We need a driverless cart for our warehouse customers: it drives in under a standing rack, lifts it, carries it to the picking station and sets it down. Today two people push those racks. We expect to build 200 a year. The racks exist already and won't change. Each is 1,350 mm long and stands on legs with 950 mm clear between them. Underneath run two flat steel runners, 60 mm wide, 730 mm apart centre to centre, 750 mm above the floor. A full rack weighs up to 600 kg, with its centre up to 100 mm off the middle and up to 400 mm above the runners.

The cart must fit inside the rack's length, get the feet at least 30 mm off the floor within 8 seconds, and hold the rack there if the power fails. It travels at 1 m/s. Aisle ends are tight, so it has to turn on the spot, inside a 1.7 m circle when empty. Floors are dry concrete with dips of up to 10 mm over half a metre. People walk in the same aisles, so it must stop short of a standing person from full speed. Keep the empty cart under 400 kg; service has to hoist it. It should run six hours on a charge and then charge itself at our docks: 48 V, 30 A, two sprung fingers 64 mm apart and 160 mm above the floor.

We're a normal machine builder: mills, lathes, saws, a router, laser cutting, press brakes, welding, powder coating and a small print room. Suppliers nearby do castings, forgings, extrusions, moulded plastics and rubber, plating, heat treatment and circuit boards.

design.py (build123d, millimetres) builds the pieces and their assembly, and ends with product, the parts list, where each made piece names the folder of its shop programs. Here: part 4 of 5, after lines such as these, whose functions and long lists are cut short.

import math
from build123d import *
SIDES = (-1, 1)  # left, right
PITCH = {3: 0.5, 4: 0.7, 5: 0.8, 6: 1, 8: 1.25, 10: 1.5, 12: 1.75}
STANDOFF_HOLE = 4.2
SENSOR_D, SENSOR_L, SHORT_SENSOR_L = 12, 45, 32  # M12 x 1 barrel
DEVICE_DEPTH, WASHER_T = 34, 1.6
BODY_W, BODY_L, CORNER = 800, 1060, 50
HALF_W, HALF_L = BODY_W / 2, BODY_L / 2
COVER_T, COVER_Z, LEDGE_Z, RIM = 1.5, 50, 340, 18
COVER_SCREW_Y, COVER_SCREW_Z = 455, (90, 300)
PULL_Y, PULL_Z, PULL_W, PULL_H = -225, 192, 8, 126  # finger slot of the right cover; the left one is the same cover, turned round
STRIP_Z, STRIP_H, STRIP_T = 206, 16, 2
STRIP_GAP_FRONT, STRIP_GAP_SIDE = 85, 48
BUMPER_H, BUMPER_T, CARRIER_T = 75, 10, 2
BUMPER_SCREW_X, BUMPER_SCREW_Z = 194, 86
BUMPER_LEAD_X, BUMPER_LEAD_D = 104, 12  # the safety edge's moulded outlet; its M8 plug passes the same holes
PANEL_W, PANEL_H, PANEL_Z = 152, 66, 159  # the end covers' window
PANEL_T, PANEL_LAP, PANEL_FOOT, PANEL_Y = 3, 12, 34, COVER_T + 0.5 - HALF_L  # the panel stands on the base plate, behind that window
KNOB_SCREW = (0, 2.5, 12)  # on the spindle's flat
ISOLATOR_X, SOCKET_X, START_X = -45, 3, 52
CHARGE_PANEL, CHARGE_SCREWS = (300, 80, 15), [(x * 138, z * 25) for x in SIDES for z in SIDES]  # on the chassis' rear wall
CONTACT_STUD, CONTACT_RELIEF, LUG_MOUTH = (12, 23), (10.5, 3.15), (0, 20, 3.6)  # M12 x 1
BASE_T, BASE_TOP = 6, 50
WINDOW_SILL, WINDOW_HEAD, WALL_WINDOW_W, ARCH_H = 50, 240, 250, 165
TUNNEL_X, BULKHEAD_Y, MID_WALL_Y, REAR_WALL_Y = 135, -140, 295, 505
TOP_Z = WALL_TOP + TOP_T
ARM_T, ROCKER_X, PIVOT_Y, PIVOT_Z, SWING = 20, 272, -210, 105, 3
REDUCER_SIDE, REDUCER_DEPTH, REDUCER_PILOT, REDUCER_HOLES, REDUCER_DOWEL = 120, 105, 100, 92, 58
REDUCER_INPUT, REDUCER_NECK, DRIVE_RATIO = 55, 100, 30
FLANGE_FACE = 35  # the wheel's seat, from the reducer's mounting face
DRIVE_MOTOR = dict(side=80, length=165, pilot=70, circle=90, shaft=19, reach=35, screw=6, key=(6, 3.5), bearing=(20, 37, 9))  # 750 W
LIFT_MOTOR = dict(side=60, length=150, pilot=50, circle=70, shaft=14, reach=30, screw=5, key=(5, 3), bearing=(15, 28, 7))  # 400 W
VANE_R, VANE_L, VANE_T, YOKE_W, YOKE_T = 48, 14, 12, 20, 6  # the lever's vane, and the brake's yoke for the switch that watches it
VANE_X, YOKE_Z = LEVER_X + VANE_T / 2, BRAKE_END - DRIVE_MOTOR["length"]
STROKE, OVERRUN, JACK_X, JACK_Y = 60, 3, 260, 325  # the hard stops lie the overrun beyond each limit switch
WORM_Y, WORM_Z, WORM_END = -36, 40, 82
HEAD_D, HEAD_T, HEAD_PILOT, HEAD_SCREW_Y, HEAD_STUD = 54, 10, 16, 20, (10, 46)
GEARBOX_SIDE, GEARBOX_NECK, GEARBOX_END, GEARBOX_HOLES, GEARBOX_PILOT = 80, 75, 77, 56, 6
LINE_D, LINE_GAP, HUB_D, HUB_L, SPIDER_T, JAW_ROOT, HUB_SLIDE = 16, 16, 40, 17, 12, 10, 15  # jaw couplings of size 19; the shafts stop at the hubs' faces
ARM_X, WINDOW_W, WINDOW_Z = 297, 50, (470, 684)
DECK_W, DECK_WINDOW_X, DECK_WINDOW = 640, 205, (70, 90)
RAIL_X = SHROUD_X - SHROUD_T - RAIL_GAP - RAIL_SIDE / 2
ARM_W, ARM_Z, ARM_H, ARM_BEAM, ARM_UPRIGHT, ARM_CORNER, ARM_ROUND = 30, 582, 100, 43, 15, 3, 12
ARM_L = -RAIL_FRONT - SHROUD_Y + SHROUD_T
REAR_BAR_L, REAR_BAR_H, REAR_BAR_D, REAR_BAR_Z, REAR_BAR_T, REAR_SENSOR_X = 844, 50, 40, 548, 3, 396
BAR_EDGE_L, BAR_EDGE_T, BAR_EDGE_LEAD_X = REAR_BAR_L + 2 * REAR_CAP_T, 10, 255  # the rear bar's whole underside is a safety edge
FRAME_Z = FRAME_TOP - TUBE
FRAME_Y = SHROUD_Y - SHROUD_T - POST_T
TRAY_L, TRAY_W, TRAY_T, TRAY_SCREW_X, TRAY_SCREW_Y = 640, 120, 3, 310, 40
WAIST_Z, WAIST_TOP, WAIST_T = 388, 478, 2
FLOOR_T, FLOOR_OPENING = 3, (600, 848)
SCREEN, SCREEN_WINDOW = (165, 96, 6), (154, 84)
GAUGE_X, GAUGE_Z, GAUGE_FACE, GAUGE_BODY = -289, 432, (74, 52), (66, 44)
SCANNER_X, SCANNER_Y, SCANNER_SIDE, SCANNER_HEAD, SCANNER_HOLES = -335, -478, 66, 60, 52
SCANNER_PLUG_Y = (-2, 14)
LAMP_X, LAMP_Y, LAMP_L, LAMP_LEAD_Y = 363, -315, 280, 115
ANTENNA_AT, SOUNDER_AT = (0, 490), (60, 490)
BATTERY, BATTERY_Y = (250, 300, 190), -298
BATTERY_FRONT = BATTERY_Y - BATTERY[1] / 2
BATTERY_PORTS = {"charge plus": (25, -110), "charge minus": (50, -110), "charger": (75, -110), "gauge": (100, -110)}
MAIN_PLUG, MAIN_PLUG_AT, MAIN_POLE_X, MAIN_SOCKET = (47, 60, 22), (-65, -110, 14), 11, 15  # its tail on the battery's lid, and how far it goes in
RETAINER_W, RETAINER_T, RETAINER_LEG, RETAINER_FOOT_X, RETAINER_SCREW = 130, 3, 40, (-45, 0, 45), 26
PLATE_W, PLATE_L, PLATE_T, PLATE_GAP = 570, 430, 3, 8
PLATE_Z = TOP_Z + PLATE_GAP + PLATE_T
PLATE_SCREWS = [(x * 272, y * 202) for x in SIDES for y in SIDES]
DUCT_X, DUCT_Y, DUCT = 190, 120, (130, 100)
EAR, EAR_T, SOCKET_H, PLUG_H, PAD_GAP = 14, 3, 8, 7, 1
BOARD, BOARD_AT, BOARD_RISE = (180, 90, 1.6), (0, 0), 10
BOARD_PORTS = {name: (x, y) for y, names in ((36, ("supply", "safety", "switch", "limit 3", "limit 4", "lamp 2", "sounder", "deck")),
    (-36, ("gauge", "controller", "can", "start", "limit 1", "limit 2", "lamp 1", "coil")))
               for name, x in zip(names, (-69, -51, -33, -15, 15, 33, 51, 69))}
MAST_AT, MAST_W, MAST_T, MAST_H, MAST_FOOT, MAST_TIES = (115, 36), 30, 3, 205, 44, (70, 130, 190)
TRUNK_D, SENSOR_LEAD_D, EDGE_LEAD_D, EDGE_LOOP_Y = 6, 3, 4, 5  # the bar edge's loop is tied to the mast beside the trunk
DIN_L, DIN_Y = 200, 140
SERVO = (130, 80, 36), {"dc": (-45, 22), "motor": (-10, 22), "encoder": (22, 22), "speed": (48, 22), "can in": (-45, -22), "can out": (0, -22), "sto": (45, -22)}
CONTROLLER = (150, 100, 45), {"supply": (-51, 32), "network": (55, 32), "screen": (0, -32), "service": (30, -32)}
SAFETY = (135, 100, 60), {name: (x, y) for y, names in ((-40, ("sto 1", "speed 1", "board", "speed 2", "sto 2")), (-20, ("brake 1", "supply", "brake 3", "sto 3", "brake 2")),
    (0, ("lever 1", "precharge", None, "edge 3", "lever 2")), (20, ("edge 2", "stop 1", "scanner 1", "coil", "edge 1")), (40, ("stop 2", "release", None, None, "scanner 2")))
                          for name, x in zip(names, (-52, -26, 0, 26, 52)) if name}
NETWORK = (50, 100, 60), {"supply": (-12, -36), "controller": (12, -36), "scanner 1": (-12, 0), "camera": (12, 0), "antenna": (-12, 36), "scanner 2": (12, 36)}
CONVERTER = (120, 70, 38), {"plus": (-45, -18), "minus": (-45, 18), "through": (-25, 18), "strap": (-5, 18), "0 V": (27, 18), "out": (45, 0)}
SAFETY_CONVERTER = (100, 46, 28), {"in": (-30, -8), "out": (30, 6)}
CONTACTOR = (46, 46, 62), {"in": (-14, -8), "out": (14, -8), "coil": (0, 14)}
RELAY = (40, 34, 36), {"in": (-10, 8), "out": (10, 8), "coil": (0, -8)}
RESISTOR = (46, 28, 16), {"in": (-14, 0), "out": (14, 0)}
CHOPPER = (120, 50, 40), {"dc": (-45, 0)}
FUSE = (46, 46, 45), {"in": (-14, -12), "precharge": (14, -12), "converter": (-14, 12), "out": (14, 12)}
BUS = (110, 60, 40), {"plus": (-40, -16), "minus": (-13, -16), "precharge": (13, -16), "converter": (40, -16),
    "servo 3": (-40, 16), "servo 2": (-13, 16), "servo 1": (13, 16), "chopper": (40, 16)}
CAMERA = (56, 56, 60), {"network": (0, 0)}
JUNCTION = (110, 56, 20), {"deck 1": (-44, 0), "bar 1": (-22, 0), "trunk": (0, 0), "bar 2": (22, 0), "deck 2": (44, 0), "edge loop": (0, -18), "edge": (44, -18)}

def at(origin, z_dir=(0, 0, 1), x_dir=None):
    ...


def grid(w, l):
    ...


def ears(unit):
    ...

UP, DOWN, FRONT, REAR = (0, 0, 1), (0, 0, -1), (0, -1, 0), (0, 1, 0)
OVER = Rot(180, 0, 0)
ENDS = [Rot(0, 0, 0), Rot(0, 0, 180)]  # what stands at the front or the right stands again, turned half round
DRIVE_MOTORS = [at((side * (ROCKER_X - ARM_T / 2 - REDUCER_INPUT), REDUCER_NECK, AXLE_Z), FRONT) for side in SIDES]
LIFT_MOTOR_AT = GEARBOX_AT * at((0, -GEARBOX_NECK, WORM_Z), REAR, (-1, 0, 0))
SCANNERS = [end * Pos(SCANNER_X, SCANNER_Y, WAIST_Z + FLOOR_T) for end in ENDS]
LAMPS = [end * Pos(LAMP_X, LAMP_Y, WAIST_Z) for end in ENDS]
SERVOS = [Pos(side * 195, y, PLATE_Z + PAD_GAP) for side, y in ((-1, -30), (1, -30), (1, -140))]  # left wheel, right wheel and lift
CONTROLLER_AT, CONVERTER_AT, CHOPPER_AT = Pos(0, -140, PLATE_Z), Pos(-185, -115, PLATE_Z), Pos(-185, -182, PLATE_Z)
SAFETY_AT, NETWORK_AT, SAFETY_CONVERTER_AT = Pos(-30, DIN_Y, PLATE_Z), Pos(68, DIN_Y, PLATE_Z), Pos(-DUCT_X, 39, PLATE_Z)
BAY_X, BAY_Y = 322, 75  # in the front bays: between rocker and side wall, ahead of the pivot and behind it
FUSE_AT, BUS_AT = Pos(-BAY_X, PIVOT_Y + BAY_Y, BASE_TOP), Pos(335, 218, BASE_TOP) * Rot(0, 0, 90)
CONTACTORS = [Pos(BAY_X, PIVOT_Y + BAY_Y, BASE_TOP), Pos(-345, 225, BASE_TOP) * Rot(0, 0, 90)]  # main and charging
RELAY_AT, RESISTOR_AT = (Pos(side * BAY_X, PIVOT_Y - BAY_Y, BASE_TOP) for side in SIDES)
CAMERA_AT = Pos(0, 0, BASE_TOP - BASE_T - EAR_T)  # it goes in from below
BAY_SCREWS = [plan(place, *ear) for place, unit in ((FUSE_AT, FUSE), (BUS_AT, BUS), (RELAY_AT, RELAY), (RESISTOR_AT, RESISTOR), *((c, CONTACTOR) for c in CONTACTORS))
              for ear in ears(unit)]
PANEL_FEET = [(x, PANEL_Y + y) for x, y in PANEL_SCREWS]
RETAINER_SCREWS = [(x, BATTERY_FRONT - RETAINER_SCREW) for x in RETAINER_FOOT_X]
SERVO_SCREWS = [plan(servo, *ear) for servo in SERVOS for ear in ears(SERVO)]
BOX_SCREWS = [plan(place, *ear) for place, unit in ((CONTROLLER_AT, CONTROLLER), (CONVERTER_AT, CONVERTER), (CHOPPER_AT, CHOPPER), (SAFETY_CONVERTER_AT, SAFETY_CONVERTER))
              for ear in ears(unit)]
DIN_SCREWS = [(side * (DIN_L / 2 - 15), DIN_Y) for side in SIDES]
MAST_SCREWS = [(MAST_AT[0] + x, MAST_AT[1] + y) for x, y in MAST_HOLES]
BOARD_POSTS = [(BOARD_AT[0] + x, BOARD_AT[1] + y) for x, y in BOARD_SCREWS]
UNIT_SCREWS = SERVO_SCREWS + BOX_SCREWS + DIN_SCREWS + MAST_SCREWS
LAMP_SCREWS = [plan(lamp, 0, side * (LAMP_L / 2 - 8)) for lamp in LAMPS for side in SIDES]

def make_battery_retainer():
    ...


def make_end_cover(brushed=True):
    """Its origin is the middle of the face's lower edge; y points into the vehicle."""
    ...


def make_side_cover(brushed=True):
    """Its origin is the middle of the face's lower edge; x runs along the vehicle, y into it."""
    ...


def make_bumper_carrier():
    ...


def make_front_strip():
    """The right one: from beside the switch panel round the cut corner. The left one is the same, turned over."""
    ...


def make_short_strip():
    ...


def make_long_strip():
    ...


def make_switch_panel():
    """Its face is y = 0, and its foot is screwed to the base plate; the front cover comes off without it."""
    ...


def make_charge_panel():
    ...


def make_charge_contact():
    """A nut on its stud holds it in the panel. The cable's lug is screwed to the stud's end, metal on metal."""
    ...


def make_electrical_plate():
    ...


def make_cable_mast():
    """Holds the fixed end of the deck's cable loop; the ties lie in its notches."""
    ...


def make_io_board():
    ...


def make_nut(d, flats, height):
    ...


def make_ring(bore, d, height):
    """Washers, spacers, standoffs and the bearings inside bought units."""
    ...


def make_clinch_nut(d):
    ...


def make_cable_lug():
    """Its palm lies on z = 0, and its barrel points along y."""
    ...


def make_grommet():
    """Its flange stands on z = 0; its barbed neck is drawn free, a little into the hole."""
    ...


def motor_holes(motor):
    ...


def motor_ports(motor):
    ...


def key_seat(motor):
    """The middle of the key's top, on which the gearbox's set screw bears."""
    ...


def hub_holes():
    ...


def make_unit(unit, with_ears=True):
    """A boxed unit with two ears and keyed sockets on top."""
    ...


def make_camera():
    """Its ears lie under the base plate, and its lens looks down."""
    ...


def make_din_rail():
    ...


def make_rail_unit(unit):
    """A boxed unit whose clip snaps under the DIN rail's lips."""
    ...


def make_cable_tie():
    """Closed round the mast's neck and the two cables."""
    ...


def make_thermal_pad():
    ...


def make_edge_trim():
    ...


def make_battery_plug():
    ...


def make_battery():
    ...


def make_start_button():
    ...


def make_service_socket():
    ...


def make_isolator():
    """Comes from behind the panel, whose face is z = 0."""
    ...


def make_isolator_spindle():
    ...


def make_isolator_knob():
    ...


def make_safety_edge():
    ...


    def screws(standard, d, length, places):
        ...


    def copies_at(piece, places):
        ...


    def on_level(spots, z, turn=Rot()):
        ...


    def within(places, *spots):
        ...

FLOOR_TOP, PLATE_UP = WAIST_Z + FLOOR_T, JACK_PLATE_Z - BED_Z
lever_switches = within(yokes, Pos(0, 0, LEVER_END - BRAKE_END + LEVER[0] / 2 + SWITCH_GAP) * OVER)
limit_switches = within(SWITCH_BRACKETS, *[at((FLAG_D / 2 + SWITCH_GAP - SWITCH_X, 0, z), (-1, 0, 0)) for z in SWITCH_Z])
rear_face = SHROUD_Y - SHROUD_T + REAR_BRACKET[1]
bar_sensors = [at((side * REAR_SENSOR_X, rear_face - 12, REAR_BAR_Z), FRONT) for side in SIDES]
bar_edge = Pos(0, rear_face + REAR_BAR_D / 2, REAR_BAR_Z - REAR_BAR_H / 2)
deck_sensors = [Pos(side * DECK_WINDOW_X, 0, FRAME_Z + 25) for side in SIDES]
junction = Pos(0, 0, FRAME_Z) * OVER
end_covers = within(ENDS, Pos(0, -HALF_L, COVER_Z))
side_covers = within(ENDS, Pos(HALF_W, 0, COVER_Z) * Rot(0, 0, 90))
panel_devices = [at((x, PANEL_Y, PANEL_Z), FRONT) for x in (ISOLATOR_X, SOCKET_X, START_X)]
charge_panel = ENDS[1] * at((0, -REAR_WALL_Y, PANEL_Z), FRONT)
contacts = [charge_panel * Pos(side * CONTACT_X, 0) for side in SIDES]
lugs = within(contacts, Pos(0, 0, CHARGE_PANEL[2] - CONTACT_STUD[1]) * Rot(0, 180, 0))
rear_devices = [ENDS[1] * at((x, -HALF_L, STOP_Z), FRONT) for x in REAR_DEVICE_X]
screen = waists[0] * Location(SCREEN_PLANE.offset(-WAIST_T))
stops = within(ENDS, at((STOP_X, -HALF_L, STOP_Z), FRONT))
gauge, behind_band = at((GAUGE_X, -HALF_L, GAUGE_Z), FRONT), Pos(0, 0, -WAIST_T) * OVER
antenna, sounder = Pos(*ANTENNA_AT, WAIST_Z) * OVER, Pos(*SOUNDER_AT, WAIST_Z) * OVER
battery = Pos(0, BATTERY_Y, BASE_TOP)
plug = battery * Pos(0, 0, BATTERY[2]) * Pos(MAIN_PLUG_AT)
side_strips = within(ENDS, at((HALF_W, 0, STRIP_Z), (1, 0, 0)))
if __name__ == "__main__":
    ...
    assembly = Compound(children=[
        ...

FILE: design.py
        *screws("ISO7380", 4, 8, on_level(LAMP_SCREWS, WAIST_Z - 3, OVER)),  # Lamp screw
        *copies_at(make_clinch_nut(4), on_level(LAMP_SCREWS, FLOOR_TOP)),  # Lamp nut
        *copies_at(make_grommet(), within(LAMPS, Pos(0, LAMP_LEAD_Y, FLOOR_T))),  # Grommet

        Pos(0, 0, PLATE_Z - PLATE_T) * make_electrical_plate(),  # Electrical plate-1
        *copies_at(make_ring(5.3, 10, PLATE_GAP), on_level(PLATE_SCREWS, TOP_Z)),  # Plate spacer
        *screws("ISO4762", 5, 16, on_level(PLATE_SCREWS, PLATE_Z)),  # Plate screw
        *copies_at(make_edge_trim(), [Pos(side * DUCT_X, DUCT_Y, PLATE_Z) for side in SIDES]),  # Edge trim
        *copies_at(make_thermal_pad(), SERVOS),  # Thermal pad
        *copies_at(make_unit(SERVO), SERVOS),  # Servo drive
        CONTROLLER_AT * make_unit(CONTROLLER),  # Controller-1
        CONVERTER_AT * make_unit(CONVERTER),  # Converter-1
        SAFETY_CONVERTER_AT * make_unit(SAFETY_CONVERTER),  # Safety converter-1
        CHOPPER_AT * make_unit(CHOPPER),  # Brake chopper-1
        Pos(0, DIN_Y, PLATE_Z) * make_din_rail(),  # DIN rail-1
        Pos(*MAST_AT, PLATE_Z) * make_cable_mast(),  # Cable mast-1
        *copies_at(make_cable_tie(), [Pos(*MAST_AT, PLATE_Z + z) for z in MAST_TIES]),  # Cable tie
        SAFETY_AT * make_rail_unit(SAFETY),  # Safety controller-1
        NETWORK_AT * make_rail_unit(NETWORK),  # Network switch-1
        *copies_at(make_clinch_nut(4), on_level(UNIT_SCREWS, PLATE_Z - PLATE_T, OVER)),  # Unit nut
        *screws("ISO4762", 4, 10, [*on_level(SERVO_SCREWS, PLATE_Z + PAD_GAP + EAR_T), *on_level(BOX_SCREWS, PLATE_Z + EAR_T), *on_level(DIN_SCREWS, PLATE_Z + 1), *on_level(MAST_SCREWS, PLATE_Z + MAST_T)]),  # Unit screw
        *copies_at(make_ring(3, STANDOFF_HOLE, BOARD_RISE), on_level(BOARD_POSTS, PLATE_Z - PLATE_T)),  # Board standoff
        Pos(*BOARD_AT, PLATE_Z - PLATE_T + BOARD_RISE) * make_io_board(),  # IO board-1
        *screws("ISO4762", 3, 8, on_level(BOARD_POSTS, PLATE_Z - PLATE_T + BOARD_RISE + BOARD[2])),  # Board screw
        FUSE_AT * make_unit(FUSE),  # Fuse box-1
        BUS_AT * make_unit(BUS),  # Bus block-1
        CAMERA_AT * make_camera(),  # Floor camera-1
        *screws("ISO7380", 4, 8, within([CAMERA_AT], *on_level(ears(CAMERA), 0, OVER))),  # Camera screw
        *copies_at(make_unit(CONTACTOR), CONTACTORS),  # Contactor
        RELAY_AT * make_unit(RELAY),  # Precharge relay-1
        RESISTOR_AT * make_unit(RESISTOR),  # Precharge resistor-1
        *screws("ISO4762", 4, 8, on_level(BAY_SCREWS, BASE_TOP + EAR_T)),  # Bay screw
        battery * make_battery(),  # Battery-1
        plug * make_battery_plug(),  # Battery plug-1
        Pos(0, BATTERY_FRONT, BASE_TOP) * make_battery_retainer(),  # Battery retainer-1
        *screws("ISO4762", 5, 10, on_level(RETAINER_SCREWS, BASE_TOP + RETAINER_T)),  # Retainer screw
        *screws("ISO4762", 6, 12, [at((x, BATTERY_FRONT - RETAINER_T, BASE_TOP + RETAINER_SCREW), FRONT) for x in RETAINER_FOOT_X[::2]]),  # Battery screw

        *copies_at(make_end_cover(), end_covers),  # End cover
        Pos(0, PANEL_Y, BASE_TOP) * make_switch_panel(),  # Switch panel-1
        *screws("ISO4762", 5, 10, on_level(PANEL_FEET, BASE_TOP + PANEL_T)),  # Switch panel screw

        panel_devices[0] * make_isolator(),  # Isolator-1
        panel_devices[0] * make_isolator_spindle(),  # Isolator spindle-1
        panel_devices[0] * make_isolator_knob(),  # Isolator knob-1
        *screws("ISO4026", 4, 8, [panel_devices[0] * at(KNOB_SCREW, REAR) * Pos(0, 0, 8)]),  # Knob screw
        panel_devices[1] * make_service_socket(),  # Service socket-1
        panel_devices[2] * make_start_button(),  # Start button-1
        charge_panel * make_charge_panel(),  # Charge panel-1
        *screws("ISO7380", 5, 20, within([charge_panel], *on_level(CHARGE_SCREWS, CHARGE_PANEL[2]))),  # Charge panel screw
        *copies_at(make_charge_contact(), within(contacts, Pos(0, 0, CHARGE_PANEL[2]) * OVER)),  # Charge contact
        *copies_at(make_nut(CONTACT_STUD[0], 18, 6), within(contacts, OVER)),  # Contact nut
        *copies_at(make_cable_lug(), lugs),  # Contact lug
        *screws("ISO4762", 6, 12, within(lugs, Pos(0, 0, WASHER_T))),  # Contact screw
        *copies_at(make_bumper_carrier(), end_covers),  # Bumper carrier
        *copies_at(make_safety_edge(), end_covers),  # Safety edge
        *screws("ISO7380", 8, 20, within(ENDS, *[at((side * BUMPER_SCREW_X, -HALF_L - CARRIER_T, BUMPER_SCREW_Z), FRONT) for side in SIDES])),  # Bumper screw
        *copies_at(make_side_cover(), side_covers),  # Side cover
        *screws("ISO7380", 5, 10, within(ENDS, *[at((HALF_W, end * COVER_SCREW_Y, z), (1, 0, 0)) for end in SIDES for z in COVER_SCREW_Z])),  # Cover screw
        *copies_at(make_front_strip(), within(ENDS, Pos(0, -HALF_L, STRIP_Z), Pos(0, -HALF_L, STRIP_Z) * Rot(0, 180, 0))),  # Front strip
        *copies_at(make_short_strip(), within(side_strips, Pos((CORNER - HALF_L + PULL_Y - STRIP_GAP_SIDE) / 2, 0))),  # Short strip
        *copies_at(make_long_strip(), within(side_strips, Pos((HALF_L - CORNER + PULL_Y + STRIP_GAP_SIDE) / 2, 0))),  # Long strip
    ])


    def to(**changes):
        return changes

    def over(point):
        """Across to where a socket lies, and into it."""
        return to(x=point.X, y=point.Y), point

    def spot(place, *local):
        return (place * Pos(*local)).position

    def tail(device):
        return spot(device, 0, 0, -DEVICE_DEPTH)

    def sockets(place, unit):
        return {name: spot(place, x, y, unit[0][2] + SOCKET_H) for name, (x, y) in unit[1].items()}

    def lead(d, start, *legs, on="chassis", sweep=0, finish="black rubber"):
        """A cable from corner to corner, bent at 3.5 diameters. A body's name among the legs begins a free loop to that body, which may sweep past the next corner."""
        corners, bodies = [start], [on]
        for leg in legs:
            if isinstance(leg, str):
                on = leg
            else:
                corners.append(Vector(*{**dict(zip("xyz", corners[-1])), **leg}.values()) if isinstance(leg, dict) else leg)
                bodies.append(on)
        runs = [b - a for a, b in zip(corners, corners[1:])]
        ways = [r.normalized() for r in runs]
        points = [(bodies[0], start, ways[0])]
        for k in range(1, len(runs)):
            back = 3.5 * d * math.tan(math.radians(ways[k - 1].get_angle(ways[k]) / 2))
            if bodies[k] != bodies[k - 1] and sweep:
                points.append((bodies[k], corners[k] + ways[k] * sweep, ways[k]))
            else:
                points += [(bodies[k], corners[k] - ways[k - 1] * back, ways[k - 1]), (bodies[k], corners[k] + ways[k] * back, ways[k])]
        points.append((bodies[-1], corners[-1], ways[-1]))
        return {"d": d, "finish": finish, "through": [[body, list(p), list(way)] for body, p, way in points]}

    RED, ORANGE, GREEN, VIOLET, SIGNAL = "#b02018 rubber", "#e07818 rubber", "#2f8f4a rubber", "#6a3fa0 rubber", "grey rubber"
    cell = {name: spot(battery, x, y, BATTERY[2] + SOCKET_H) for name, (x, y) in BATTERY_PORTS.items()}
    minus, plus = (spot(plug, side * MAIN_POLE_X, 0, 0) for side in SIDES)
    board = {name: Vector(BOARD_AT[0] + x, BOARD_AT[1] + y, PLATE_Z - PLATE_T + BOARD_RISE + BOARD[2] + PLUG_H) for name, (x, y) in BOARD_PORTS.items()}
    fuse, bus, camera = sockets(FUSE_AT, FUSE), sockets(BUS_AT, BUS), sockets(CAMERA_AT, CAMERA)
    converter, chopper = sockets(CONVERTER_AT, CONVERTER), sockets(CHOPPER_AT, CHOPPER)
    computer, safety, network, box = sockets(CONTROLLER_AT, CONTROLLER), sockets(SAFETY_AT, SAFETY), sockets(NETWORK_AT, NETWORK), sockets(junction, JUNCTION)
    (main, dock), servos = [sockets(c, CONTACTOR) for c in CONTACTORS], [sockets(s, SERVO) for s in SERVOS]
    feed, relay, resistor = sockets(SAFETY_CONVERTER_AT, SAFETY_CONVERTER), sockets(RELAY_AT, RELAY), sockets(RESISTOR_AT, RESISTOR)
    poles = [spot(panel_devices[0], side * 9, 21, -46) for side in SIDES]
    wheel_plugs = [{name: spot(motor, *p) for name, p in motor_ports(DRIVE_MOTOR).items()} for motor in DRIVE_MOTORS]
    lift_plugs = {name: spot(LIFT_MOTOR_AT, *p) for name, p in motor_ports(LIFT_MOTOR).items()}
    scanner_plugs = [[spot(s, SCANNER_SIDE / 2 + SOCKET_H, y, 10) for y in SCANNER_PLUG_Y] for s in SCANNERS]
    barrels = [spot(lug, *LUG_MOUTH) for lug in lugs]
    mast_top = Vector(MAST_AT[0] - TRUNK_D / 2, MAST_AT[1], PLATE_Z + MAST_H + 15)
    OVER_ROCKER, OVER_BATTERY, FLOOR_LANE, LANE, OVER_MOTOR, DECK_LANE = 198, 276, FLOOR_TOP + 8, 434, 582, 586  # heights at which the harness runs
    RISER_X, BEHIND_PANEL = DUCT_X - 52, -478  # where signal cables rise and drop

    # Rail     Source                               Current         Feeds
    # 48 V     battery, plug, isolator, 50 A fuse   37 A at most    main contactor, bus block, three servo drives, brake chopper; 16 mm2, then 2 x 6 mm2 each
    # 48 V     3 A fuse, precharge relay, 22 ohm    2.6 A at most   the bus block, across the main contactor; 1 mm2
    # 48 V     charging contacts, charge contactor  30 A            the battery's own fused port, ahead of the isolator, which so cuts off the charger too; 10 mm2
    # 48 V     charging socket                      15 A            the battery's second fused port, with no contactor: it wakes a flat battery; 2 x 1.5 mm2
    # 48 V     10 A fuse                            3 A, 8 at most  both converters, each with its own input fuse; 1.5 mm2
    # 24 V     safety converter                     2.6 A, 4.2      the safety controller, 2 x 1 mm2; its outputs, each limited to 1 A, feed scanners, release switches,
    #                                                               brakes, main contactor, precharge relay and the drives' logic
    # 24 V     converter                            2 A, 8.3        the I/O board's 4 A fuse, 2 x 1 mm2; then a fuse for each socket: controller 1.5 A and network switch 1 A
    #                                                               on 0.25 mm2, and 0.5 A for each lamp, switch, sounder, gauge, coil and the deck's sensors
    # 0 V      strap on the converter, 1.5 mm2      1 mA            the one bond from the 24 V rails' 0 V to the battery's minus: the return of the dock's sense line
    # 5 V      regulator on the I/O board           0.1 A           its microcontroller and CAN transceiver; the controller's USB-C feeds the screen
    # Load                        Driver or input                     Cable
    # wheel motors                servo drives 1 and 2                4 x 2.5 mm2, 18 A, to which the drives are limited for the reducers' sake
    # lift motor                  servo drive 3                       4 x 1.5 mm2, 10 A, 20 peak
    # brakes                      safety controller's brake outputs   2 x 0.5 mm2, 0.5 A
    # encoders                    the motor's own servo drive         screened, 3 pairs; a wheel's drive passes its sine and cosine on to the safety controller
    # drives' safe torque off     safety controller, two channels     6 x 0.25 mm2 each, with 24 V for the drive's logic
    # stop buttons, safety edges  safety controller, two channels     4 x 0.25 mm2 each
    # rear bar's safety edge      safety controller, two channels     4 x 0.25 mm2; it takes off the lift's torque and brake current, and the held start button then raises the deck
    # release switches            safety controller, two channels     4 x 0.25 mm2 each; the drives get torque only while both levers are home, so not with a lead off either
    # scanners                    safety controller, network switch   24 V, two safe outputs and four field-select lines; Ethernet
    # brake release               safety controller                   4 x 0.25 mm2; with the torque off, it opens the wheel brakes while the key is held
    # main contactor, relay       safety controller                   4 x 0.5 mm2 each, coil and mirror contact
    # charge contactor            I/O board's only 2 x 2 Micro-Fit    4 x 0.5 mm2, coil, mirror contact and the dock's voltage, fused in the lead; it closes only on a live dock
    # lamps, sounder              I/O board's outputs                 2 x 0.25 mm2 each
    # limit switches              I/O board's inputs                  3 x 0.25 mm2 each
    # start and reset button      I/O board, safety controller        3 x 0.25 mm2; the board passes its line on to the reset input, beside 0 V and CAN
    # trolley and rack sensors    junction box, I/O board's inputs    3 x 0.14 mm2 each, then one looped trunk of 6 x 0.25 mm2
    # floor camera, antenna       network switch                      Ethernet with PoE, coax
    # CAN runs from the controller over the I/O board and the three drives to the battery's management; gauge and safety controller hang on it.
    # Controller and battery each end it with 120 ohm. Drives and battery isolate CAN and logic from the 48 V side, so no motor current passes the strap.
    # Each of the I/O board's four CAN sockets has a two-line TVS array at its pins.
    # The drives' logic and the encoders live on the safety converter, so they stay alive through every stop, and through a short on the I/O board's rail.
    # At each start and reset the precharge relay closes first, and fills the drives' 5 mF with 8 J. The main contactor follows after 0.6 s, five time constants,
    # if the drives' links are within 2 V of the battery: it closes on 50 A at most. Then the relay opens; on a link that stays low it gives up after 1 s.
    # A scanner, edge or stop button starts a safe stop 1: the drives ramp down at 0.6 m/s2, into the battery or the chopper, while the safety controller
    # watches the wheels' speed. At standstill, or at once if the ramp isn't kept, it takes off torque and brake current; a button also opens contactor and relay.
    # The brakes alone give 0.8 m/s2 on a dusty floor (friction 0.3), and hold the laden vehicle on 5 degrees. Starts and curves are kept to 0.3 m/s2.
    # The same safe speed and direction choose the scanners' fields, counted from the body's face: 1.4 m at 1 m/s, for 0.15 of response, 0.83 of ramp and a tenth more,
    # 0.13 of rails and 0.1 of scanner tolerance, 1.29 in all; likewise 0.4 m at 0.3 m/s, for rack and dock. A load that overhangs the rails adds its overhang.
    # Lift and wheels don't run together. No unit has a fan, and at 48 V no metal needs an earth.
    # Cables that run side by side are tied into looms; only the ties at the deck's loop are drawn
    cables = [
        # battery, isolator, fuses and main contactor; the switch panel's leads have a loop, so that it can be laid aside for the battery
        lead(8, plus, to(y=poles[0].Y), poles[0], finish=RED),
        lead(8, poles[1], to(z=OVER_BATTERY + 36), to(x=80), to(y=-300), to(x=-20), to(x=-110, z=OVER_BATTERY - 14), to(x=fuse["in"].X), *over(fuse["in"]), finish=RED),
        lead(8, minus, to(y=-470), to(z=OVER_BATTERY + 40), to(y=-260), to(y=-180, z=OVER_BATTERY), to(y=-50), to(x=280), to(y=bus["minus"].Y), *over(bus["minus"])),
        lead(8, fuse["out"], to(z=OVER_ROCKER + 44), to(x=-270, y=-112), to(x=190), to(x=265, y=main["in"].Y), *over(main["in"]), finish=RED),
        lead(8, main["out"], to(z=OVER_BATTERY - 20), *over(bus["plus"]), finish=RED),
        lead(4, main["coil"], to(z=OVER_BATTERY + 24), to(x=270, y=safety["coil"].Y), to(x=DUCT_X), to(z=LANE + 12), *over(safety["coil"]), finish=SIGNAL),
        # precharge, across the main contactor
        lead(4, fuse["precharge"], to(z=OVER_ROCKER), *over(relay["in"]), finish=RED),
        lead(4, relay["out"], to(z=OVER_BATTERY - 24), *over(resistor["in"]), finish=RED),
        lead(4, resistor["out"], to(z=OVER_BATTERY - 6), to(x=370, y=PIVOT_Y), to(y=bus["precharge"].Y - 40), *over(bus["precharge"]), finish=RED),
        lead(4, relay["coil"], to(z=OVER_ROCKER - 20), to(x=-BAY_X - 32, z=OVER_ROCKER + 20), to(z=OVER_BATTERY + 28), to(x=-RISER_X - 22, y=DUCT_Y + 22), to(z=LANE + 16), *over(safety["precharge"]), finish=SIGNAL),
        # converters, chopper and 24 V
        lead(5, converter["through"], to(z=LANE - 14), *over(feed["in"]), finish=RED),
        lead(4, converter["strap"], to(z=LANE - 24), *over(converter["0 V"])),
        lead(5, feed["out"], to(z=LANE + 24), *over(safety["supply"]), finish=RED),
        lead(4, fuse["converter"], to(z=OVER_BATTERY), to(x=-DUCT_X - 50, y=DUCT_Y - 30), to(z=LANE + 30), to(x=-256, y=40), to(y=-110), *over(converter["plus"]), finish=RED),
        lead(4, bus["converter"], to(z=OVER_BATTERY + 36), to(x=-DUCT_X - 55), to(y=DUCT_Y), to(z=LANE + 38), to(x=-265, y=0), to(y=-60), *over(converter["minus"])),
        lead(6, bus["chopper"], to(z=OVER_BATTERY + 24), to(x=-DUCT_X - 40, y=DUCT_Y + 90), to(y=DUCT_Y + 20), to(z=LANE + 48), to(x=-275, y=0), to(y=-130),
            *over(chopper["dc"]), finish=RED),
        lead(6, converter["out"], to(z=FLOOR_LANE + 18), to(x=-104, y=-70), to(y=board["supply"].Y - 40), *over(board["supply"]), finish=RED),
        *[lead(5, board[name], to(z=z), *over(end), finish=SIGNAL)
            for name, end, z in (("safety", safety["board"], LANE), ("switch", network["supply"], LANE), ("controller", computer["supply"], LANE - 14))],
        # charging
        lead(7, cell["charge plus"], to(z=OVER_BATTERY), to(y=-120), to(y=-50, z=OVER_BATTERY + 14), to(x=-300), to(y=dock["in"].Y - 60), *over(dock["in"]), finish=RED),
        lead(7, dock["out"], to(z=OVER_BATTERY - 16), to(x=barrels[1].X - 50), to(y=barrels[1].Y - 80), *over(barrels[1]), finish=RED),
        lead(7, cell["charge minus"], to(z=OVER_BATTERY), to(y=-150), to(y=-80, z=OVER_BATTERY - 14), to(y=barrels[0].Y - 80), *over(barrels[0])),
        lead(4, board["coil"], to(z=FLOOR_LANE - 20), to(x=103), to(y=DUCT_Y - 20), to(x=RISER_X), to(z=OVER_BATTERY + 44), to(x=60), to(y=DUCT_Y + 55), to(x=-300),
            *over(dock["coil"]), finish=SIGNAL),
        lead(6, tail(rear_devices[1]), to(y=470), to(x=-70, z=FLOOR_LANE), to(y=230), to(x=-RISER_X - 10, y=DUCT_Y + 35), to(z=OVER_BATTERY + 6), to(x=cell["charger"].X, y=-60),
            *over(cell["charger"]), finish=RED),
        # CAN
        lead(5, board["can"], to(z=LANE - 22), to(y=-78), to(x=servos[0]["can in"].X + 40), *over(servos[0]["can in"]), finish=VIOLET),
        lead(5, servos[0]["can out"], to(z=LANE - 7), to(x=-165, y=-68), to(x=servos[1]["can in"].X - 40), *over(servos[1]["can in"]), finish=VIOLET),
        lead(5, servos[1]["can out"], to(z=LANE - 20), *over(servos[2]["can in"]), finish=VIOLET),
        lead(5, servos[2]["can out"], to(z=LANE - 20), to(y=-232), to(x=cell["gauge"].X), to(z=OVER_BATTERY), *over(cell["gauge"]), finish=VIOLET),
        # network
        lead(5, computer["network"], to(z=LANE + 24), *over(network["controller"]), finish=GREEN),
        lead(5, camera["network"], to(z=150), to(x=-60), to(z=OVER_BATTERY - 30), to(x=RISER_X, y=DUCT_Y + 15), to(z=LANE + 4), *over(network["camera"]), finish=GREEN),
        lead(4, network["antenna"], to(z=LANE), to(y=230), to(y=270, z=FLOOR_LANE), to(x=ANTENNA_AT[0], y=400), to(y=ANTENNA_AT[1] - 30), to(z=LANE),
            *over(spot(antenna, 0, 0, -14))),
        # screen, panel, gauge, sounder and brake release
        lead(4, computer["screen"], to(z=LANE - 14), to(y=-230), to(y=-270, z=FLOOR_LANE), to(y=-448), spot(screen, 0, 0, -SCREEN[2] - 14)),
        lead(4, computer["service"], to(z=LANE - 14), to(y=-250), to(z=OVER_BATTERY + 20), to(x=-30, y=-380), to(x=SOCKET_X, y=BEHIND_PANEL), to(z=PANEL_Z),
            tail(panel_devices[1])),
        lead(4, board["start"], to(z=LANE), to(y=-75), to(x=60), to(y=-240), to(z=OVER_BATTERY + 20), to(x=115, y=-380), to(x=START_X, y=BEHIND_PANEL), to(z=PANEL_Z),
            tail(panel_devices[2]), finish=SIGNAL),
        lead(4, board["gauge"], to(z=FLOOR_LANE), to(x=-100), to(y=-455), to(z=GAUGE_Z), to(x=GAUGE_X + 20), spot(gauge, 20, 0, -14), finish=SIGNAL),
        lead(3, board["sounder"], to(z=FLOOR_LANE - 14), to(x=108, y=80), to(y=380), to(y=405, z=FLOOR_LANE), to(y=460), to(z=LANE + 4), *over(tail(sounder)),
            finish=SIGNAL),
        lead(4, tail(rear_devices[0]), to(y=470), to(z=FLOOR_LANE), to(y=415), to(x=-110), to(y=235), to(z=LANE), *over(safety["release"]), finish=ORANGE),
        # lift motor, brake and encoder
        *[lead(d, lift_plugs[name], to(z=OVER_MOTOR), *over(servos[2][name]), finish=finish) for name, d, finish in (("motor", 8, ORANGE), ("encoder", 6, GREEN))],
        lead(5, lift_plugs["brake"], to(z=OVER_MOTOR), to(x=safety["brake 3"].X), to(z=LANE + 60), *over(safety["brake 3"]), finish=SIGNAL),
        lead(5, safety["sto 3"], to(z=LANE + 48), to(x=270, y=0), to(y=servos[2]["sto"].Y + 40), *over(servos[2]["sto"]), finish=ORANGE),
        # the deck's loop starts half the stroke below the mast's top and ends as far above it
        lead(TRUNK_D, box["trunk"], to(z=mast_top.Z - STROKE / 2), "chassis", mast_top, to(z=FLOOR_LANE - 6), *over(board["deck"]), on="deck"),
        # the rear bar's safety edge: through the right bracket beside the rack sensor's lead, then in a loop of its own
        lead(EDGE_LEAD_D, spot(bar_edge, BAR_EDGE_LEAD_X, 0, SOCKET_H), to(z=REAR_BAR_Z), to(x=ARM_X - (EDGE_LEAD_D + SENSOR_LEAD_D) / 2), to(y=FRAME_Y - 26),
            to(x=RAIL_X - 14), to(z=FRAME_Z - 16), to(y=70), to(x=box["edge"].X), to(z=DECK_LANE - 2), *over(box["edge"]), on="deck", finish=ORANGE),
        lead(EDGE_LEAD_D, box["edge loop"], to(z=mast_top.Z - STROKE / 2), "chassis", mast_top + ((TRUNK_D - EDGE_LEAD_D) / 2, EDGE_LOOP_Y, 0), to(z=LANE - 34),
            to(x=88, y=68), to(z=LANE + 40), *over(safety["edge 3"]), on="deck", finish=ORANGE),
    ]
    for k, (x, y, z, top) in enumerate(((-DUCT_X + 15, DUCT_Y + 30, OVER_BATTERY + 12, LANE + 40), (DUCT_X - 35, DUCT_Y + 30, OVER_BATTERY - 12, LANE + 40),
            (DUCT_X + 45, DUCT_Y + 25, OVER_BATTERY - 36, LANE + 66))):
        cables.append(lead(8, bus[f"servo {k + 1}"], to(z=z), *([to(x=x)] if x < 0 else []), to(x=x, y=y), to(z=top), *over(servos[k]["dc"]), finish=RED))
    for k, (side, hand) in enumerate(zip(SIDES, ("left", "right"))):
        # wheel motors, brakes and encoders; their cables lie in a level bow, which follows the rocker's 24 mm up and down
        for name, d, z, inner, y, finish in (("motor", 10, OVER_ROCKER, 50, DUCT_Y - 25, ORANGE), ("brake", 5, OVER_ROCKER + 14, 35, DUCT_Y - 5, SIGNAL),
                ("encoder", 6, OVER_ROCKER + 26, 20, DUCT_Y - 38, GREEN)):
            end = safety[f"brake {k + 1}"] if name == "brake" else servos[k][name]
            riser = side * (RISER_X + 12) if name == "brake" else end.X
            cables.append(lead(d, wheel_plugs[k][name], to(z=z), "chassis", to(x=side * inner), to(y=y), to(x=riser), to(z=LANE), *over(end), on=f"{hand} rocker", sweep=50,
                finish=finish))
        home = safety[f"lever {k + 1}"]
        cables.append(lead(4, spot(lever_switches[k], 0, 0, -SHORT_SENSOR_L), to(y=DUCT_Y + 40), to(z=OVER_ROCKER - 14), "chassis", to(x=side * 75), to(y=DUCT_Y + 8),
            to(x=side * (RISER_X + 24)), to(z=LANE), to(x=home.X + side * 22), *over(home), on=f"{hand} rocker", sweep=16, finish=ORANGE))
        round_mast = [to(x=MAST_AT[0] + 15, y=MAST_AT[1] + 40)] if side > 0 else []
        for name, d, z, finish in (("speed", 4, LANE + 7, GREEN), ("sto", 5, LANE + 15, ORANGE)):
            cables.append(lead(d, servos[k][name], to(z=z), *round_mast, *over(safety[f"{name} {k + 1}"]), finish=finish))
        # stop circuit
        button, edge = safety[f"stop {k + 1}"], safety[f"edge {k + 1}"]
        cables.append(lead(5, tail(stops[k]), to(y=side * 470), to(z=FLOOR_LANE - 4), to(y=(60, 215)[k]), to(x=-side * 270), to(z=LANE + (32, 24)[k]), to(x=button.X),
            *over(button), finish=ORANGE))
        way_in = [to(y=20 - HALF_L)] if side < 0 else [to(y=REAR_WALL_Y + 7), to(y=REAR_WALL_Y + 2, z=BASE_TOP + WINDOW_SILL + 10), to(y=470)]
        cables.append(lead(4, spot(end_covers[k], BUMPER_LEAD_X, SOCKET_H - CARRIER_T, BUMPER_SCREW_Z - COVER_Z), *way_in, to(z=(256, 240)[k]),
            to(y=(-100, 215)[k]), to(x=-side * (RISER_X + 8), y=edge.Y - (0, 20)[k]), to(z=LANE + 6), *over(edge), finish=ORANGE))
        for j, (unit, finish) in enumerate(((safety, ORANGE), (network, GREEN))):
            past_link = [to(y=-20)] if side < 0 else []
            cables.append(lead(5, scanner_plugs[k][j], to(x=side * (112 + 10 * j)), to(y=side * 245), to(y=side * 205, z=LANE + 10 + 6 * j), *past_link,
                *over(unit[f"scanner {k + 1}"]), finish=finish))
        # lamp, limit switches and the deck's sensors
        lamp = spot(LAMPS[k], 0, LAMP_LEAD_Y)
        cables.append(lead(3, board[f"lamp {k + 1}"], to(z=FLOOR_LANE - 18), to(y=(-80, 58)[k]), to(x=-side * 280), to(y=lamp.Y, z=FLOOR_LANE + 2), *over(lamp),
            finish=SIGNAL))
        for j in (0, 1):
            cables.append(lead(4, spot(limit_switches[2 * k + j], 0, 0, -SENSOR_L), to(x=side * (342 + 6 * j)), to(y=side * (218 - 8 * j)), to(z=LANE + 21 + 5 * j),
                to(x=side * (44 + 8 * j)), to(y=side * 66), *over(board[f"limit {2 * k + j + 1}"]), finish=SIGNAL))
        cables.append(lead(SENSOR_LEAD_D, spot(deck_sensors[k], 0, 0, -SENSOR_L), to(z=DECK_LANE), *over(box[f"deck {k + 1}"]), on="deck", finish=SIGNAL))
        cables.append(lead(SENSOR_LEAD_D, spot(bar_sensors[k], 0, 0, -SHORT_SENSOR_L), to(y=rear_face + REAR_BAR_D - 8), to(x=side * ARM_X), to(y=FRAME_Y - 18),
            to(x=side * (RAIL_X - 8)), to(z=FRAME_Z - 10), to(y=30), to(x=box[f"bar {k + 1}"].X), to(z=DECK_LANE), *over(box[f"bar {k + 1}"]), on="deck", finish=SIGNAL))

    YELLOW, BLACK, GREY = "#d9c21e paint", "#1c1e21 paint", "#3a3d42 paint"
    S235, DC01, AL5052, AL6061, FREE = "mild steel S235", "steel DC01", "aluminium 5052-H32", "aluminium 6061-T6", "free-cutting steel 11SMnPb30"
    MADE = {
        (S235, BLACK): ("Base plate", "Chassis wall", "Side wall", "Cross wall", "Gusset", "Rocker rib", "Beam rib", "Bumper lug", "Tray cleat", "Side tube", "Cross tube", "Corner post",
            "Deck post", "Rail plate", "Rail tab", "Front bar",
            "Bar cap", "Rear bar", "Rear bracket"),
        (S235, GREY): ("Caster pad", "Jack stand"),
        ("structural steel S355", GREY): ("Rocker", "Caster beam"),
        (S235, YELLOW): ("Top plate",),
        (S235, "zinc steel"): ("Battery retainer", "Switch bracket", "Jack plate", "Stop disc", "Stop sleeve", "Stop bar", "Keeper plate"),
        (S235, "blackened steel"): ("Pivot seat",),
        (FREE, "blackened steel"): ("Pivot boss", "Switch flag"),
        (FREE, "zinc steel"): ("Waist spacer",),
        ("alloy steel 42CrMo4", "blackened steel"): ("Pivot pin",),
        ("steel C45", "blackened steel"): ("Cross shaft", "Link shaft"),
        ("hardened shaft steel", "chrome"): ("Guide shaft",),
        ("brass C360", "nickel"): ("Charge contact",),
        (DC01, YELLOW): ("End cover", "Side cover", "Shroud", "Neck end", "Neck side"),
        (DC01, BLACK): ("Waist front", "Waist rear", "Screen recess", "Bumper carrier", "Switch panel", "Wheel guard"),
        (DC01, "zinc steel"): ("Shaft hood", "Long hood", "Link hood", "Link floor"),
        (AL5052, YELLOW): ("Deck",),
        (AL5052, BLACK): ("Waist floor", "Sensor tray"),
        (AL5052, "aluminium"): ("Electrical plate", "Cable mast"),
        (AL6061, "aluminium"): ("Lift bed",),
        ("aluminium 6063-T6", "aluminium"): ("Deck bearer",),
        (AL6061, BLACK): ("Rail bar", "Roller arm"),
        ("rubber EPDM", "black rubber"): ("Front strip", "Short strip", "Long strip", "Shroud strip"),
        ("rubber NBR", "black rubber"): ("Tab pad",),
        ("acetal (POM)", "black plastic"): ("Charge panel",),
        ("FR4", "green plastic"): ("IO board",),
    }
    STANDARD = {  # screws from M5 up and all set screws get medium threadlocker, which is not listed as a join
        "ISO4762 M3x8": ("Board screw",), "ISO4762 M4x8": ("Junction screw", "Bay screw"), "ISO4762 M4x10": ("Unit screw",), "ISO4762 M5x8": ("Peg screw",),
        "ISO4762 M5x10": ("Retainer screw", "Switch panel screw"), "ISO4762 M5x12": ("Switch bracket screw",), "ISO4762 M5x16": ("Plate screw",),
        "ISO4762 M5x20": ("Lift motor screw",), "ISO4762 M6x10": ("Stand screw",), "ISO4762 M6x12": ("Battery screw", "Contact screw"), "ISO4762 M6x16": ("Keeper screw",),
        "ISO4762 M6x20": ("Drive motor screw",), "ISO4762 M6x22": ("Bed screw",), "ISO4762 M8x20": ("Disc screw",),
        "ISO4762 M8x25": ("Wheel screw", "Guide screw", "Bracket screw", "Stop bar screw"), "ISO4762 M8x80": ("Jack screw", "Gearbox screw"),
        "ISO4762 M10x16": ("Caster screw",), "ISO4762 M10x20": ("Rail screw",), "ISO4762 M10x35": ("Reducer screw",),
        "ISO7380 M3x8": ("Scanner screw",), "ISO7380 M4x8": ("Lamp screw", "Camera screw"),
        "ISO7380 M5x8": ("Shroud screw", "Neck screw", "Floor screw"), "ISO7380 M5x10": ("Guard screw", "Hood screw", "Tray screw", "Spacer screw", "Cover screw"),
        "ISO7380 M5x12": ("Shroud side screw",), "ISO7380 M5x20": ("Charge panel screw",), "ISO7380 M6x12": ("Deck screw",), "ISO7380 M6x40": ("Bar screw",),
        "ISO7380 M8x20": ("Bumper screw",), "ISO7380 M8x25": ("Roller front screw",), "ISO7380 M10x20": ("Seat screw",),
        "ISO10642 M5x12": ("Top plate screw",), "ISO10642 M6x20": ("Spindle screw",), "ISO10642 M6x25": ("Tab screw",), "ISO10642 M8x25": ("Roller rear screw",),
        "ISO4026 M4x8": ("Knob screw",), "ISO4026 M5x5": ("Hub set screw",), "ISO4026 M5x6": ("Sleeve set screw",), "ISO4026 M5x10": ("Coupling set screw",),
        "ISO4026 M6x8": ("Flag set screw",),
        "ISO4032 M3": ("Screen nut",), "ISO4032 M10": ("Frame nut",),
        "ISO4035 M12x1": ("Limit switch nut", "Release switch nut", "Trolley sensor nut", "Rack sensor nut", "Antenna nut", "Contact nut"),
        "ISO7089 M8": ("Bracket washer",), "CLINCH M4": ("Tray nut", "Lamp nut", "Unit nut"), "CLINCH M5": ("Neck nut",),
        "STUD M5x12": ("Waist stud",), "STANDOFF M3x10": ("Board standoff",),
    }

    def thread(d, start, way, length, male=False, pitch=None):
        return {"male": male, "d": d, "pitch": pitch or PITCH[d], "from": list(start), "to": list(Vector(start) + Vector(way) * length)}

    def bought(name, material, finish, grams, threads=()):
        return {"bought": name, "material": material, "finish": finish, "grams": grams, "threads": list(threads)}

    REDUCER = "right-angle planetary reducer 30:1, 80 N m, flange output, 4 kN radial"
    TRACTION = "servo motor 48 V 750 W 2.4 N m 3000 rpm with safety encoder, and 1.5 N m brake with hand release and switch mount"
    HOIST = "servo motor 48 V 400 W 1.27 N m 3000 rpm with brake and encoder"
    # Jacks and mitre boxes come in two hands, each an article of its own; the parts of version B end in that letter.
    JACK = {"": "worm gearbox lead screw jack 10 kN, 6:1, Tr24x5, version A: one shaft end, at the left seen from the worm's side",
        " B": "worm gearbox lead screw jack 10 kN, 6:1, Tr24x5, version B: one shaft end, at the right seen from the worm's side"}
    MITRE = {"": "mitre gearbox 1:1 with through shaft, version A: its gear at the right seen from the stub",
        " B": "mitre gearbox 1:1 with through shaft, version B: its gear at the left seen from the stub"}
    GEARBOX = "bevel gearbox 4:1 with through shaft"
    CASTER, WHEEL, ROLLER = "twin-wheel swivel castor 100 mm 400 kg", "drive wheel 200 x 60, polyurethane on steel", "guide roller 28 x 178 with tapped spindle"
    STOP, ISOLATOR = "latching emergency stop button 22 mm, two NC contacts 24 V", "rotary battery isolator switch 48 V 100 A with detents"
    NECK_THREAD = [thread(22, (0, 0, 0), DOWN, 12, True, 1.5)]
    JACK_PARTS = {"Jack housing": ("cast iron", "#1f3f8f paint", 2600), "Jack worm": ("steel", "steel", 300), "Jack wheel": ("bronze", "bronze", 380),
        "Worm bearing": ("steel", "steel", 18), "Thrust bearing": ("steel", "steel", 80), "Worm seal": ("rubber NBR", "black rubber", 4),
        "Jack spindle": ("steel", "steel", 800,
            [*[thread(6, (0, side * HEAD_SCREW_Y, 0), DOWN, HEAD_T) for side in SIDES], thread(HEAD_STUD[0], (0, 0, HEAD_STUD[1]), DOWN, 32, True)])}
    MITRE_PARTS = {"Mitre housing": ("aluminium", "#1f3f8f paint", 1050), "Mitre output": ("steel", "steel", 340), "Mitre input": ("steel", "steel", 210),
        "Mitre bearing": ("steel", "steel", 18)}
    UNITS = {
        "Reducer housing": bought(REDUCER, "aluminium", "#8d9298 paint", 3200,
            [*[thread(10, (x, y, 0), DOWN, 18) for x, y in grid(REDUCER_HOLES, REDUCER_HOLES)],
                *[thread(6, (REDUCER_NECK, x, y - REDUCER_INPUT), (-1, 0, 0), 15) for x, y in motor_holes(DRIVE_MOTOR)]]),
        "Reducer output": bought(REDUCER, "steel", "steel", 3300, [thread(8, (x, y, FLANGE_FACE), DOWN, FLANGE_FACE - ARM_T - 0.2) for x, y in hub_holes()]),
        "Reducer bearing": bought(REDUCER, "steel", "steel", 260), "Reducer input": bought(REDUCER, "steel", "steel", 450, [thread(5, key_seat(DRIVE_MOTOR), REAR, 9)]),
        "Reducer seal": bought(REDUCER, "rubber NBR", "black rubber", 8),
        "Drive stator": bought(TRACTION, "aluminium", "black paint", 1800), "Drive rotor": bought(TRACTION, "steel", "steel", 1000),
        "Drive bearing": bought(TRACTION, "steel", "steel", 36),
        "Drive brake": bought(TRACTION, "steel", "zinc steel", 640, [thread(SENSOR_D, (side * VANE_X, VANE_R, YOKE_Z), DOWN, YOKE_T, pitch=1) for side in SIDES]),
        "Drive encoder": bought(TRACTION, "PC", "#a02020 plastic", 80), "Release lever": bought(TRACTION, "steel", "#b02018 paint", 82),
        "Release switch": bought("short inductive safety switch M12 24 V, two safe outputs, lead with M8 plug", "brass", "nickel", 20,
            [thread(SENSOR_D, (0, 0, 0), DOWN, SHORT_SENSOR_L - 8, True, 1)]),
        "Lift stator": bought(HOIST, "aluminium", "black paint", 900), "Lift rotor": bought(HOIST, "steel", "steel", 500),
        "Lift bearing": bought(HOIST, "steel", "steel", 16),
        "Lift brake": bought(HOIST, "steel", "zinc steel", 300), "Lift encoder": bought(HOIST, "PC", "#a02020 plastic", 60),
        "Wheel hub": bought(WHEEL, "steel", "blackened steel", 3200), "Wheel tyre": bought(WHEEL, "TPU", "#c8551b plastic", 620),
        "Caster plate": bought(CASTER, "steel", "zinc steel", 950), "Caster fork": bought(CASTER, "steel", "zinc steel", 950),
        "Caster wheel": bought(CASTER, "TPU", "#4a4d52 plastic", 350),
        "Pivot bush": bought("self-lubricating flanged bush 25 x 32 x 20, bronze with graphite plugs", "bronze", "bronze", 60),
        "Guide bush": bought("self-lubricating headed guide bush 20 x 30 x 52, bronze with graphite plugs", "bronze", "bronze", 300),
        **{name + version: bought(article, *data) for articles, parts in ((JACK, JACK_PARTS), (MITRE, MITRE_PARTS))
            for version, article in articles.items() for name, data in parts.items()},
        "Ball washer": bought("spherical washer DIN 6319 C 10.5", "steel", "blackened steel", 5),
        "Ball seat": bought("conical seat DIN 6319 D 12", "steel", "blackened steel", 6),
        "Wide ball seat": bought("conical seat DIN 6319 G 12", "steel", "blackened steel", 20),
        "Gearbox housing": bought(GEARBOX, "aluminium", "#1f3f8f paint", 1200,
            [thread(5, (x, -GEARBOX_NECK, WORM_Z + y), REAR, 14) for x, y in motor_holes(LIFT_MOTOR)]),
        "Gearbox output": bought(GEARBOX, "steel", "steel", 480), "Gearbox input": bought(GEARBOX, "steel", "steel", 190, [thread(5, key_seat(LIFT_MOTOR), REAR, 5.5)]),
        "Gearbox bearing": bought(GEARBOX, "steel", "steel", 18),
        "Coupling hub": bought("jaw coupling hub, size 19, keyed bore 16", "aluminium", "aluminium", 55,
            [thread(5, ((LINE_GAP + HUB_L) / 2, 0, HUB_D / 2), DOWN, 9.6)]),

        "Coupling spider": bought("jaw coupling spider, size 19, 92 Shore A, 10 N m", "TPU", "#e07818 plastic", 8),
        "Key": bought("parallel key DIN 6885 A 5x5x14", "steel", "steel", 2.5),
        "Roller spindle": bought(ROLLER, "steel", "steel", 250, [thread(8, (0, 0, end * (ARM_L / 2 - ARM_UPRIGHT)), (0, 0, -end), 13) for end in SIDES]),
        "Roller shell": bought(ROLLER, "stainless steel 304", "stainless steel", 220),
        "Buffer": bought("polyurethane rubber buffer 30 x 20, 90 Shore A, with M8 stud", "TPU", "black rubber", 32, [thread(8, (0, 0, 0), DOWN, BASE_T, True)]),
        "Lifting nut": bought("weld nut DIN 929 M12", "steel", "black paint", 14, [thread(12, (0, 0, 0), UP, 10)]),
        "Peg collar": bought("spacer 5.3 x 16 x 2.5", "steel", "zinc steel", 3.5),
        "Screen stud": bought("weld stud M3x12", "steel", "copper", 0.7, [thread(3, (0, 0, 1), UP, 11, True)]),
        "Hole plug": bought("blanking plug for a 36 mm hole", "LDPE", "black plastic", 3),
        "Tube plug": bought("ribbed tube plug 50 x 40", "LDPE", "black plastic", 9), "Plate spacer": bought("spacer 5.3 x 10 x 8", "aluminium", "aluminium", 1.2),
        "Cable tie": bought("cable tie 3.6", "PA6", "black plastic", 0.3), "Cable liner": bought("slit grommet sleeve 14 x 24", "rubber EPDM", "black rubber", 1.6),
        "Contact lug": bought("crimp cable lug 10 mm2 for M6", "copper", "tin", 5), "Grommet": bought("slit grommet for a 10 mm hole", "rubber EPDM", "black rubber", 0.4),
        "Rivet nut": bought("countersunk rivet nut M5", "steel", "zinc steel", 1.7, [thread(5, (0, 0, 0), DOWN, 11)]),
        **dict.fromkeys(("Seat dowel", "Bed dowel"), bought("spring pin ISO 8752 8x16", "spring steel", "blackened steel", 3.6)),
        "Stand dowel": bought("spring pin ISO 8752 8x12", "spring steel", "blackened steel", 2.7),
        "Reducer dowel": bought("spring pin ISO 8752 6x20", "spring steel", "blackened steel", 2.5),
        "Edge trim": bought("edge trim for 3 mm sheet", "rubber EPDM", "black rubber", 12), "Thermal pad": bought("thermal pad 1 mm", "silicone", "grey rubber", 30),
        "Safety edge": bought("safety edge 75 x 10, two-channel, self-adhesive, lead with M8 plug", "rubber EPDM", "#121314 rubber", 600),
        "Bar safety edge": bought("safety edge 40 x 10 x 850, two-channel, self-adhesive, active to its ends, lead with M8 plug", "rubber EPDM", "#121314 rubber", 320),
        "Battery": bought("LiFePO4 battery 48 V 40 Ah 120 A with protection, thermistor, main fuse, two fused charging ports and isolated, terminated CAN", "steel", "#2b4c7e paint", 21000,
            [thread(6, (x, -BATTERY[1] / 2, RETAINER_SCREW), REAR, 12) for x in RETAINER_FOOT_X[::2]]),
        "Battery plug": bought("keyed two-pole battery plug 120 A, touch-proof", "PC", "#2f5fc0 plastic", 110),
        "Servo drive": bought("servo drive 48 V 25 A, 50 A peak, CANopen, with safe torque off, 24 V logic supply and encoder output, all isolated", "aluminium", "black paint", 450),
        "Brake chopper": bought("brake chopper 48 V with resistor, 60 W, 3 kW peak", "aluminium", "aluminium", 400),
        "Controller": bought("fanless AGV controller 24 V 20 W with terminated CAN", "aluminium", "aluminium", 900),
        "Safety controller": bought("safety controller 24 V 6 W with speed monitor, safe brake outputs and short-circuit-proof supply outputs", "PC", "#e0c020 plastic", 600),
        "Network switch": bought("wireless Ethernet switch 24 V 8 W with PoE", "aluminium", "grey paint", 350),
        "DIN rail": bought("DIN rail 35 x 7.5", "steel", "zinc steel", 65),
        "Converter": bought("isolated DC converter 48 V to 24 V 200 W, fused", "aluminium", "aluminium", 550),
        "Safety converter": bought("isolated DC converter 48 V to 24 V 100 W, fused", "aluminium", "aluminium", 260),
        "Precharge relay": bought("DC relay 60 V 10 A, coil 24 V 1 W with suppressor and mirror contact", "PA6-GF30", "black plastic", 70),
        "Precharge resistor": bought("wirewound resistor 22 ohm in aluminium housing, for pulses of 500 J", "aluminium", "#c9a23a paint", 45),
        "Contactor": bought("DC contactor 48 V 100 A, coil 24 V 3 W with suppressor and mirror contact", "PA6-GF30", "black plastic", 330),
        "Fuse box": bought("fuse box 58 V with 50 A, 10 A and 3 A fuses", "PA6-GF30", "#a02020 plastic", 120),
        "Bus block": bought("two-pole bus block 125 A, covered", "PA6-GF30", "grey plastic", 300),
        "Floor camera": bought("floor code camera, PoE 4 W", "aluminium", "black paint", 220),
        "Junction box": bought("M8 sensor junction box 24 V, 4 ways and one passed straight through", "PA6-GF30", "#e07818 plastic", 150),
        "Scanner": bought("safety laser scanner 24 V 4 W, 270 degrees, with switched fields to 3 m", "PC", "black plastic", 350,
            [thread(3, (x, y, 0), UP, 8) for x, y in grid(SCANNER_HOLES, SCANNER_HOLES)]),
        "Screen": bought("open-frame touchscreen 7 inch, USB-C 5 V 4 W", "glass", "#d5def5 plastic", 260),
        "Battery gauge": bought("battery gauge 24 V, snap-in", "ABS", "#8d9c8f plastic", 60),
        "Stop button": bought(STOP, "PA6", "black plastic", 35, NECK_THREAD), "Stop head": bought(STOP, "PA6", "#9c1818 plastic", 10),
        "Start button": bought("lit start and reset button 22 mm 24 V", "PC", "#e04838 plastic", 25, NECK_THREAD),
        "Sounder": bought("sounder 22 mm 24 V 0.5 W", "ABS", "black plastic", 20, NECK_THREAD),
        "Brake release": bought("spring-return key switch 22 mm 24 V", "zinc", "nickel", 45, NECK_THREAD),
        "Charging socket": bought("keyed charging socket 22 mm 58 V 15 A, touch-proof", "zinc", "black plastic", 35, NECK_THREAD),
        "Service socket": bought("twin USB panel socket 22 mm", "zinc", "#55585c plastic", 30, NECK_THREAD),
        "Isolator": bought(ISOLATOR, "PA6-GF30", "black plastic", 100, [thread(22, (0, 0, -PANEL_T), UP, 8, True, 1.5)]),
        "Isolator spindle": bought(ISOLATOR, "brass", "brass", 20),
        "Isolator knob": bought("knob for 8 mm D shaft", "ABS", "#dcdcd8 plastic", 12, [thread(4, KNOB_SCREW, REAR, 12)]),
        "Panel nut": bought("panel nut M22x1.5", "PA6", "black plastic", 2, [thread(22, (0, 0, 0), UP, 5, pitch=1.5)]),
        "Limit switch": bought("inductive switch M12 24 V", "brass", "nickel", 25, [thread(SENSOR_D, (0, 0, 0), DOWN, SENSOR_L - 8, True, 1)]),
        "Trolley sensor": bought("photoelectric sensor M12 24 V", "brass", "black plastic", 25, [thread(SENSOR_D, (0, 0, 0), DOWN, SENSOR_L - 8, True, 1)]),
        "Rack sensor": bought("short photoelectric sensor M12 24 V, lead with M8 plug", "brass", "#7a2428 plastic", 18, [thread(SENSOR_D, (0, 0, 0), DOWN, SHORT_SENSOR_L - 8, True, 1)]),
        "Antenna": bought("WLAN puck antenna with M12 stud", "ABS", "black plastic", 45, [thread(SENSOR_D, (0, 0, 0), DOWN, 14, True, 1)]),
        "Side lamp": bought("LED light bar 24 V 4 W", "PC", "#f08cf0 plastic", 45),
    }

    HEADS = {**dict.fromkeys(("Bumper screw", "Roller front screw"), "zinc steel"),
        **dict.fromkeys(("Cover screw", "Shroud screw", "Shroud side screw", "Top plate screw"), YELLOW)}
    FINE_THREADS = {
        "Charge contact": {"threads": [thread(CONTACT_STUD[0], (0, 0, CONTACT_RELIEF[1]), UP, CONTACT_STUD[1] - CONTACT_RELIEF[1], True, 1)]},
        "Sensor tray": {"threads": [thread(SENSOR_D, (side * DECK_WINDOW_X, 0, 0), UP, TRAY_T, pitch=1) for side in SIDES]},
        "Rear bar": {"threads": [thread(SENSOR_D, (side * REAR_SENSOR_X, -REAR_BAR_D / 2, 0), REAR, REAR_BAR_T, pitch=1) for side in SIDES]},
    }

    def run(name, count, share=0):
        """So many copies of a piece; share picks the second, third ... lot of that size."""
        return [f"{name}-{share * count + k + 1}" for k in range(count)]

    def lot(share, **counts):
        return [copy for name, count in counts.items() for copy in run(name.replace("_", " "), count, share)]

    def jack_lot(k, **counts):
        return lot(k // 2, **{name + (" B", "")[k % 2]: count for name, count in counts.items()})

    def mitre_lot(k, **counts):
        return lot(0, **{name + ("", " B")[k]: count for name, count in counts.items()})

    def put(copies, way=None, travel=40):
        step = {"put": [copies] if isinstance(copies, str) else copies}
        return {**step, "from": list(way), "travel": travel} if way else step

    def guided(copies, *moves):
        """Its way in has corners; the moves count from its place outward."""
        return {**put(copies), "path": [list(move) for move in moves]}

    def group(name, *steps):
        return {"group": name, "steps": list(steps)}

    def hinge(name, on, place, axis=UP, **more):
        way = (place * Pos(axis)).position - place.position
        return {"name": name, "type": "hinge", "on": on, "moves": name, "at": list(place.position), "axis": list(way), **more}

    LEFT, RIGHT = (-1, 0, 0), (1, 0, 0)
    HANDS, HALVES, CARRIERS = ("left", "right"), ("front", "rear"), ("left rocker", "right rocker", "beam", "beam")
    OUTWARD, ENDWARD = (LEFT, RIGHT), (FRONT, REAR)

    def caster_parts(k):
        return lot(k, Caster_pad=1, Caster_plate=1, Caster_screw=4)

    def coupling_parts(*numbers):
        return [copy for k in numbers for copy in lot(k, Coupling_hub=2, Coupling_spider=1, Coupling_set_screw=2)]
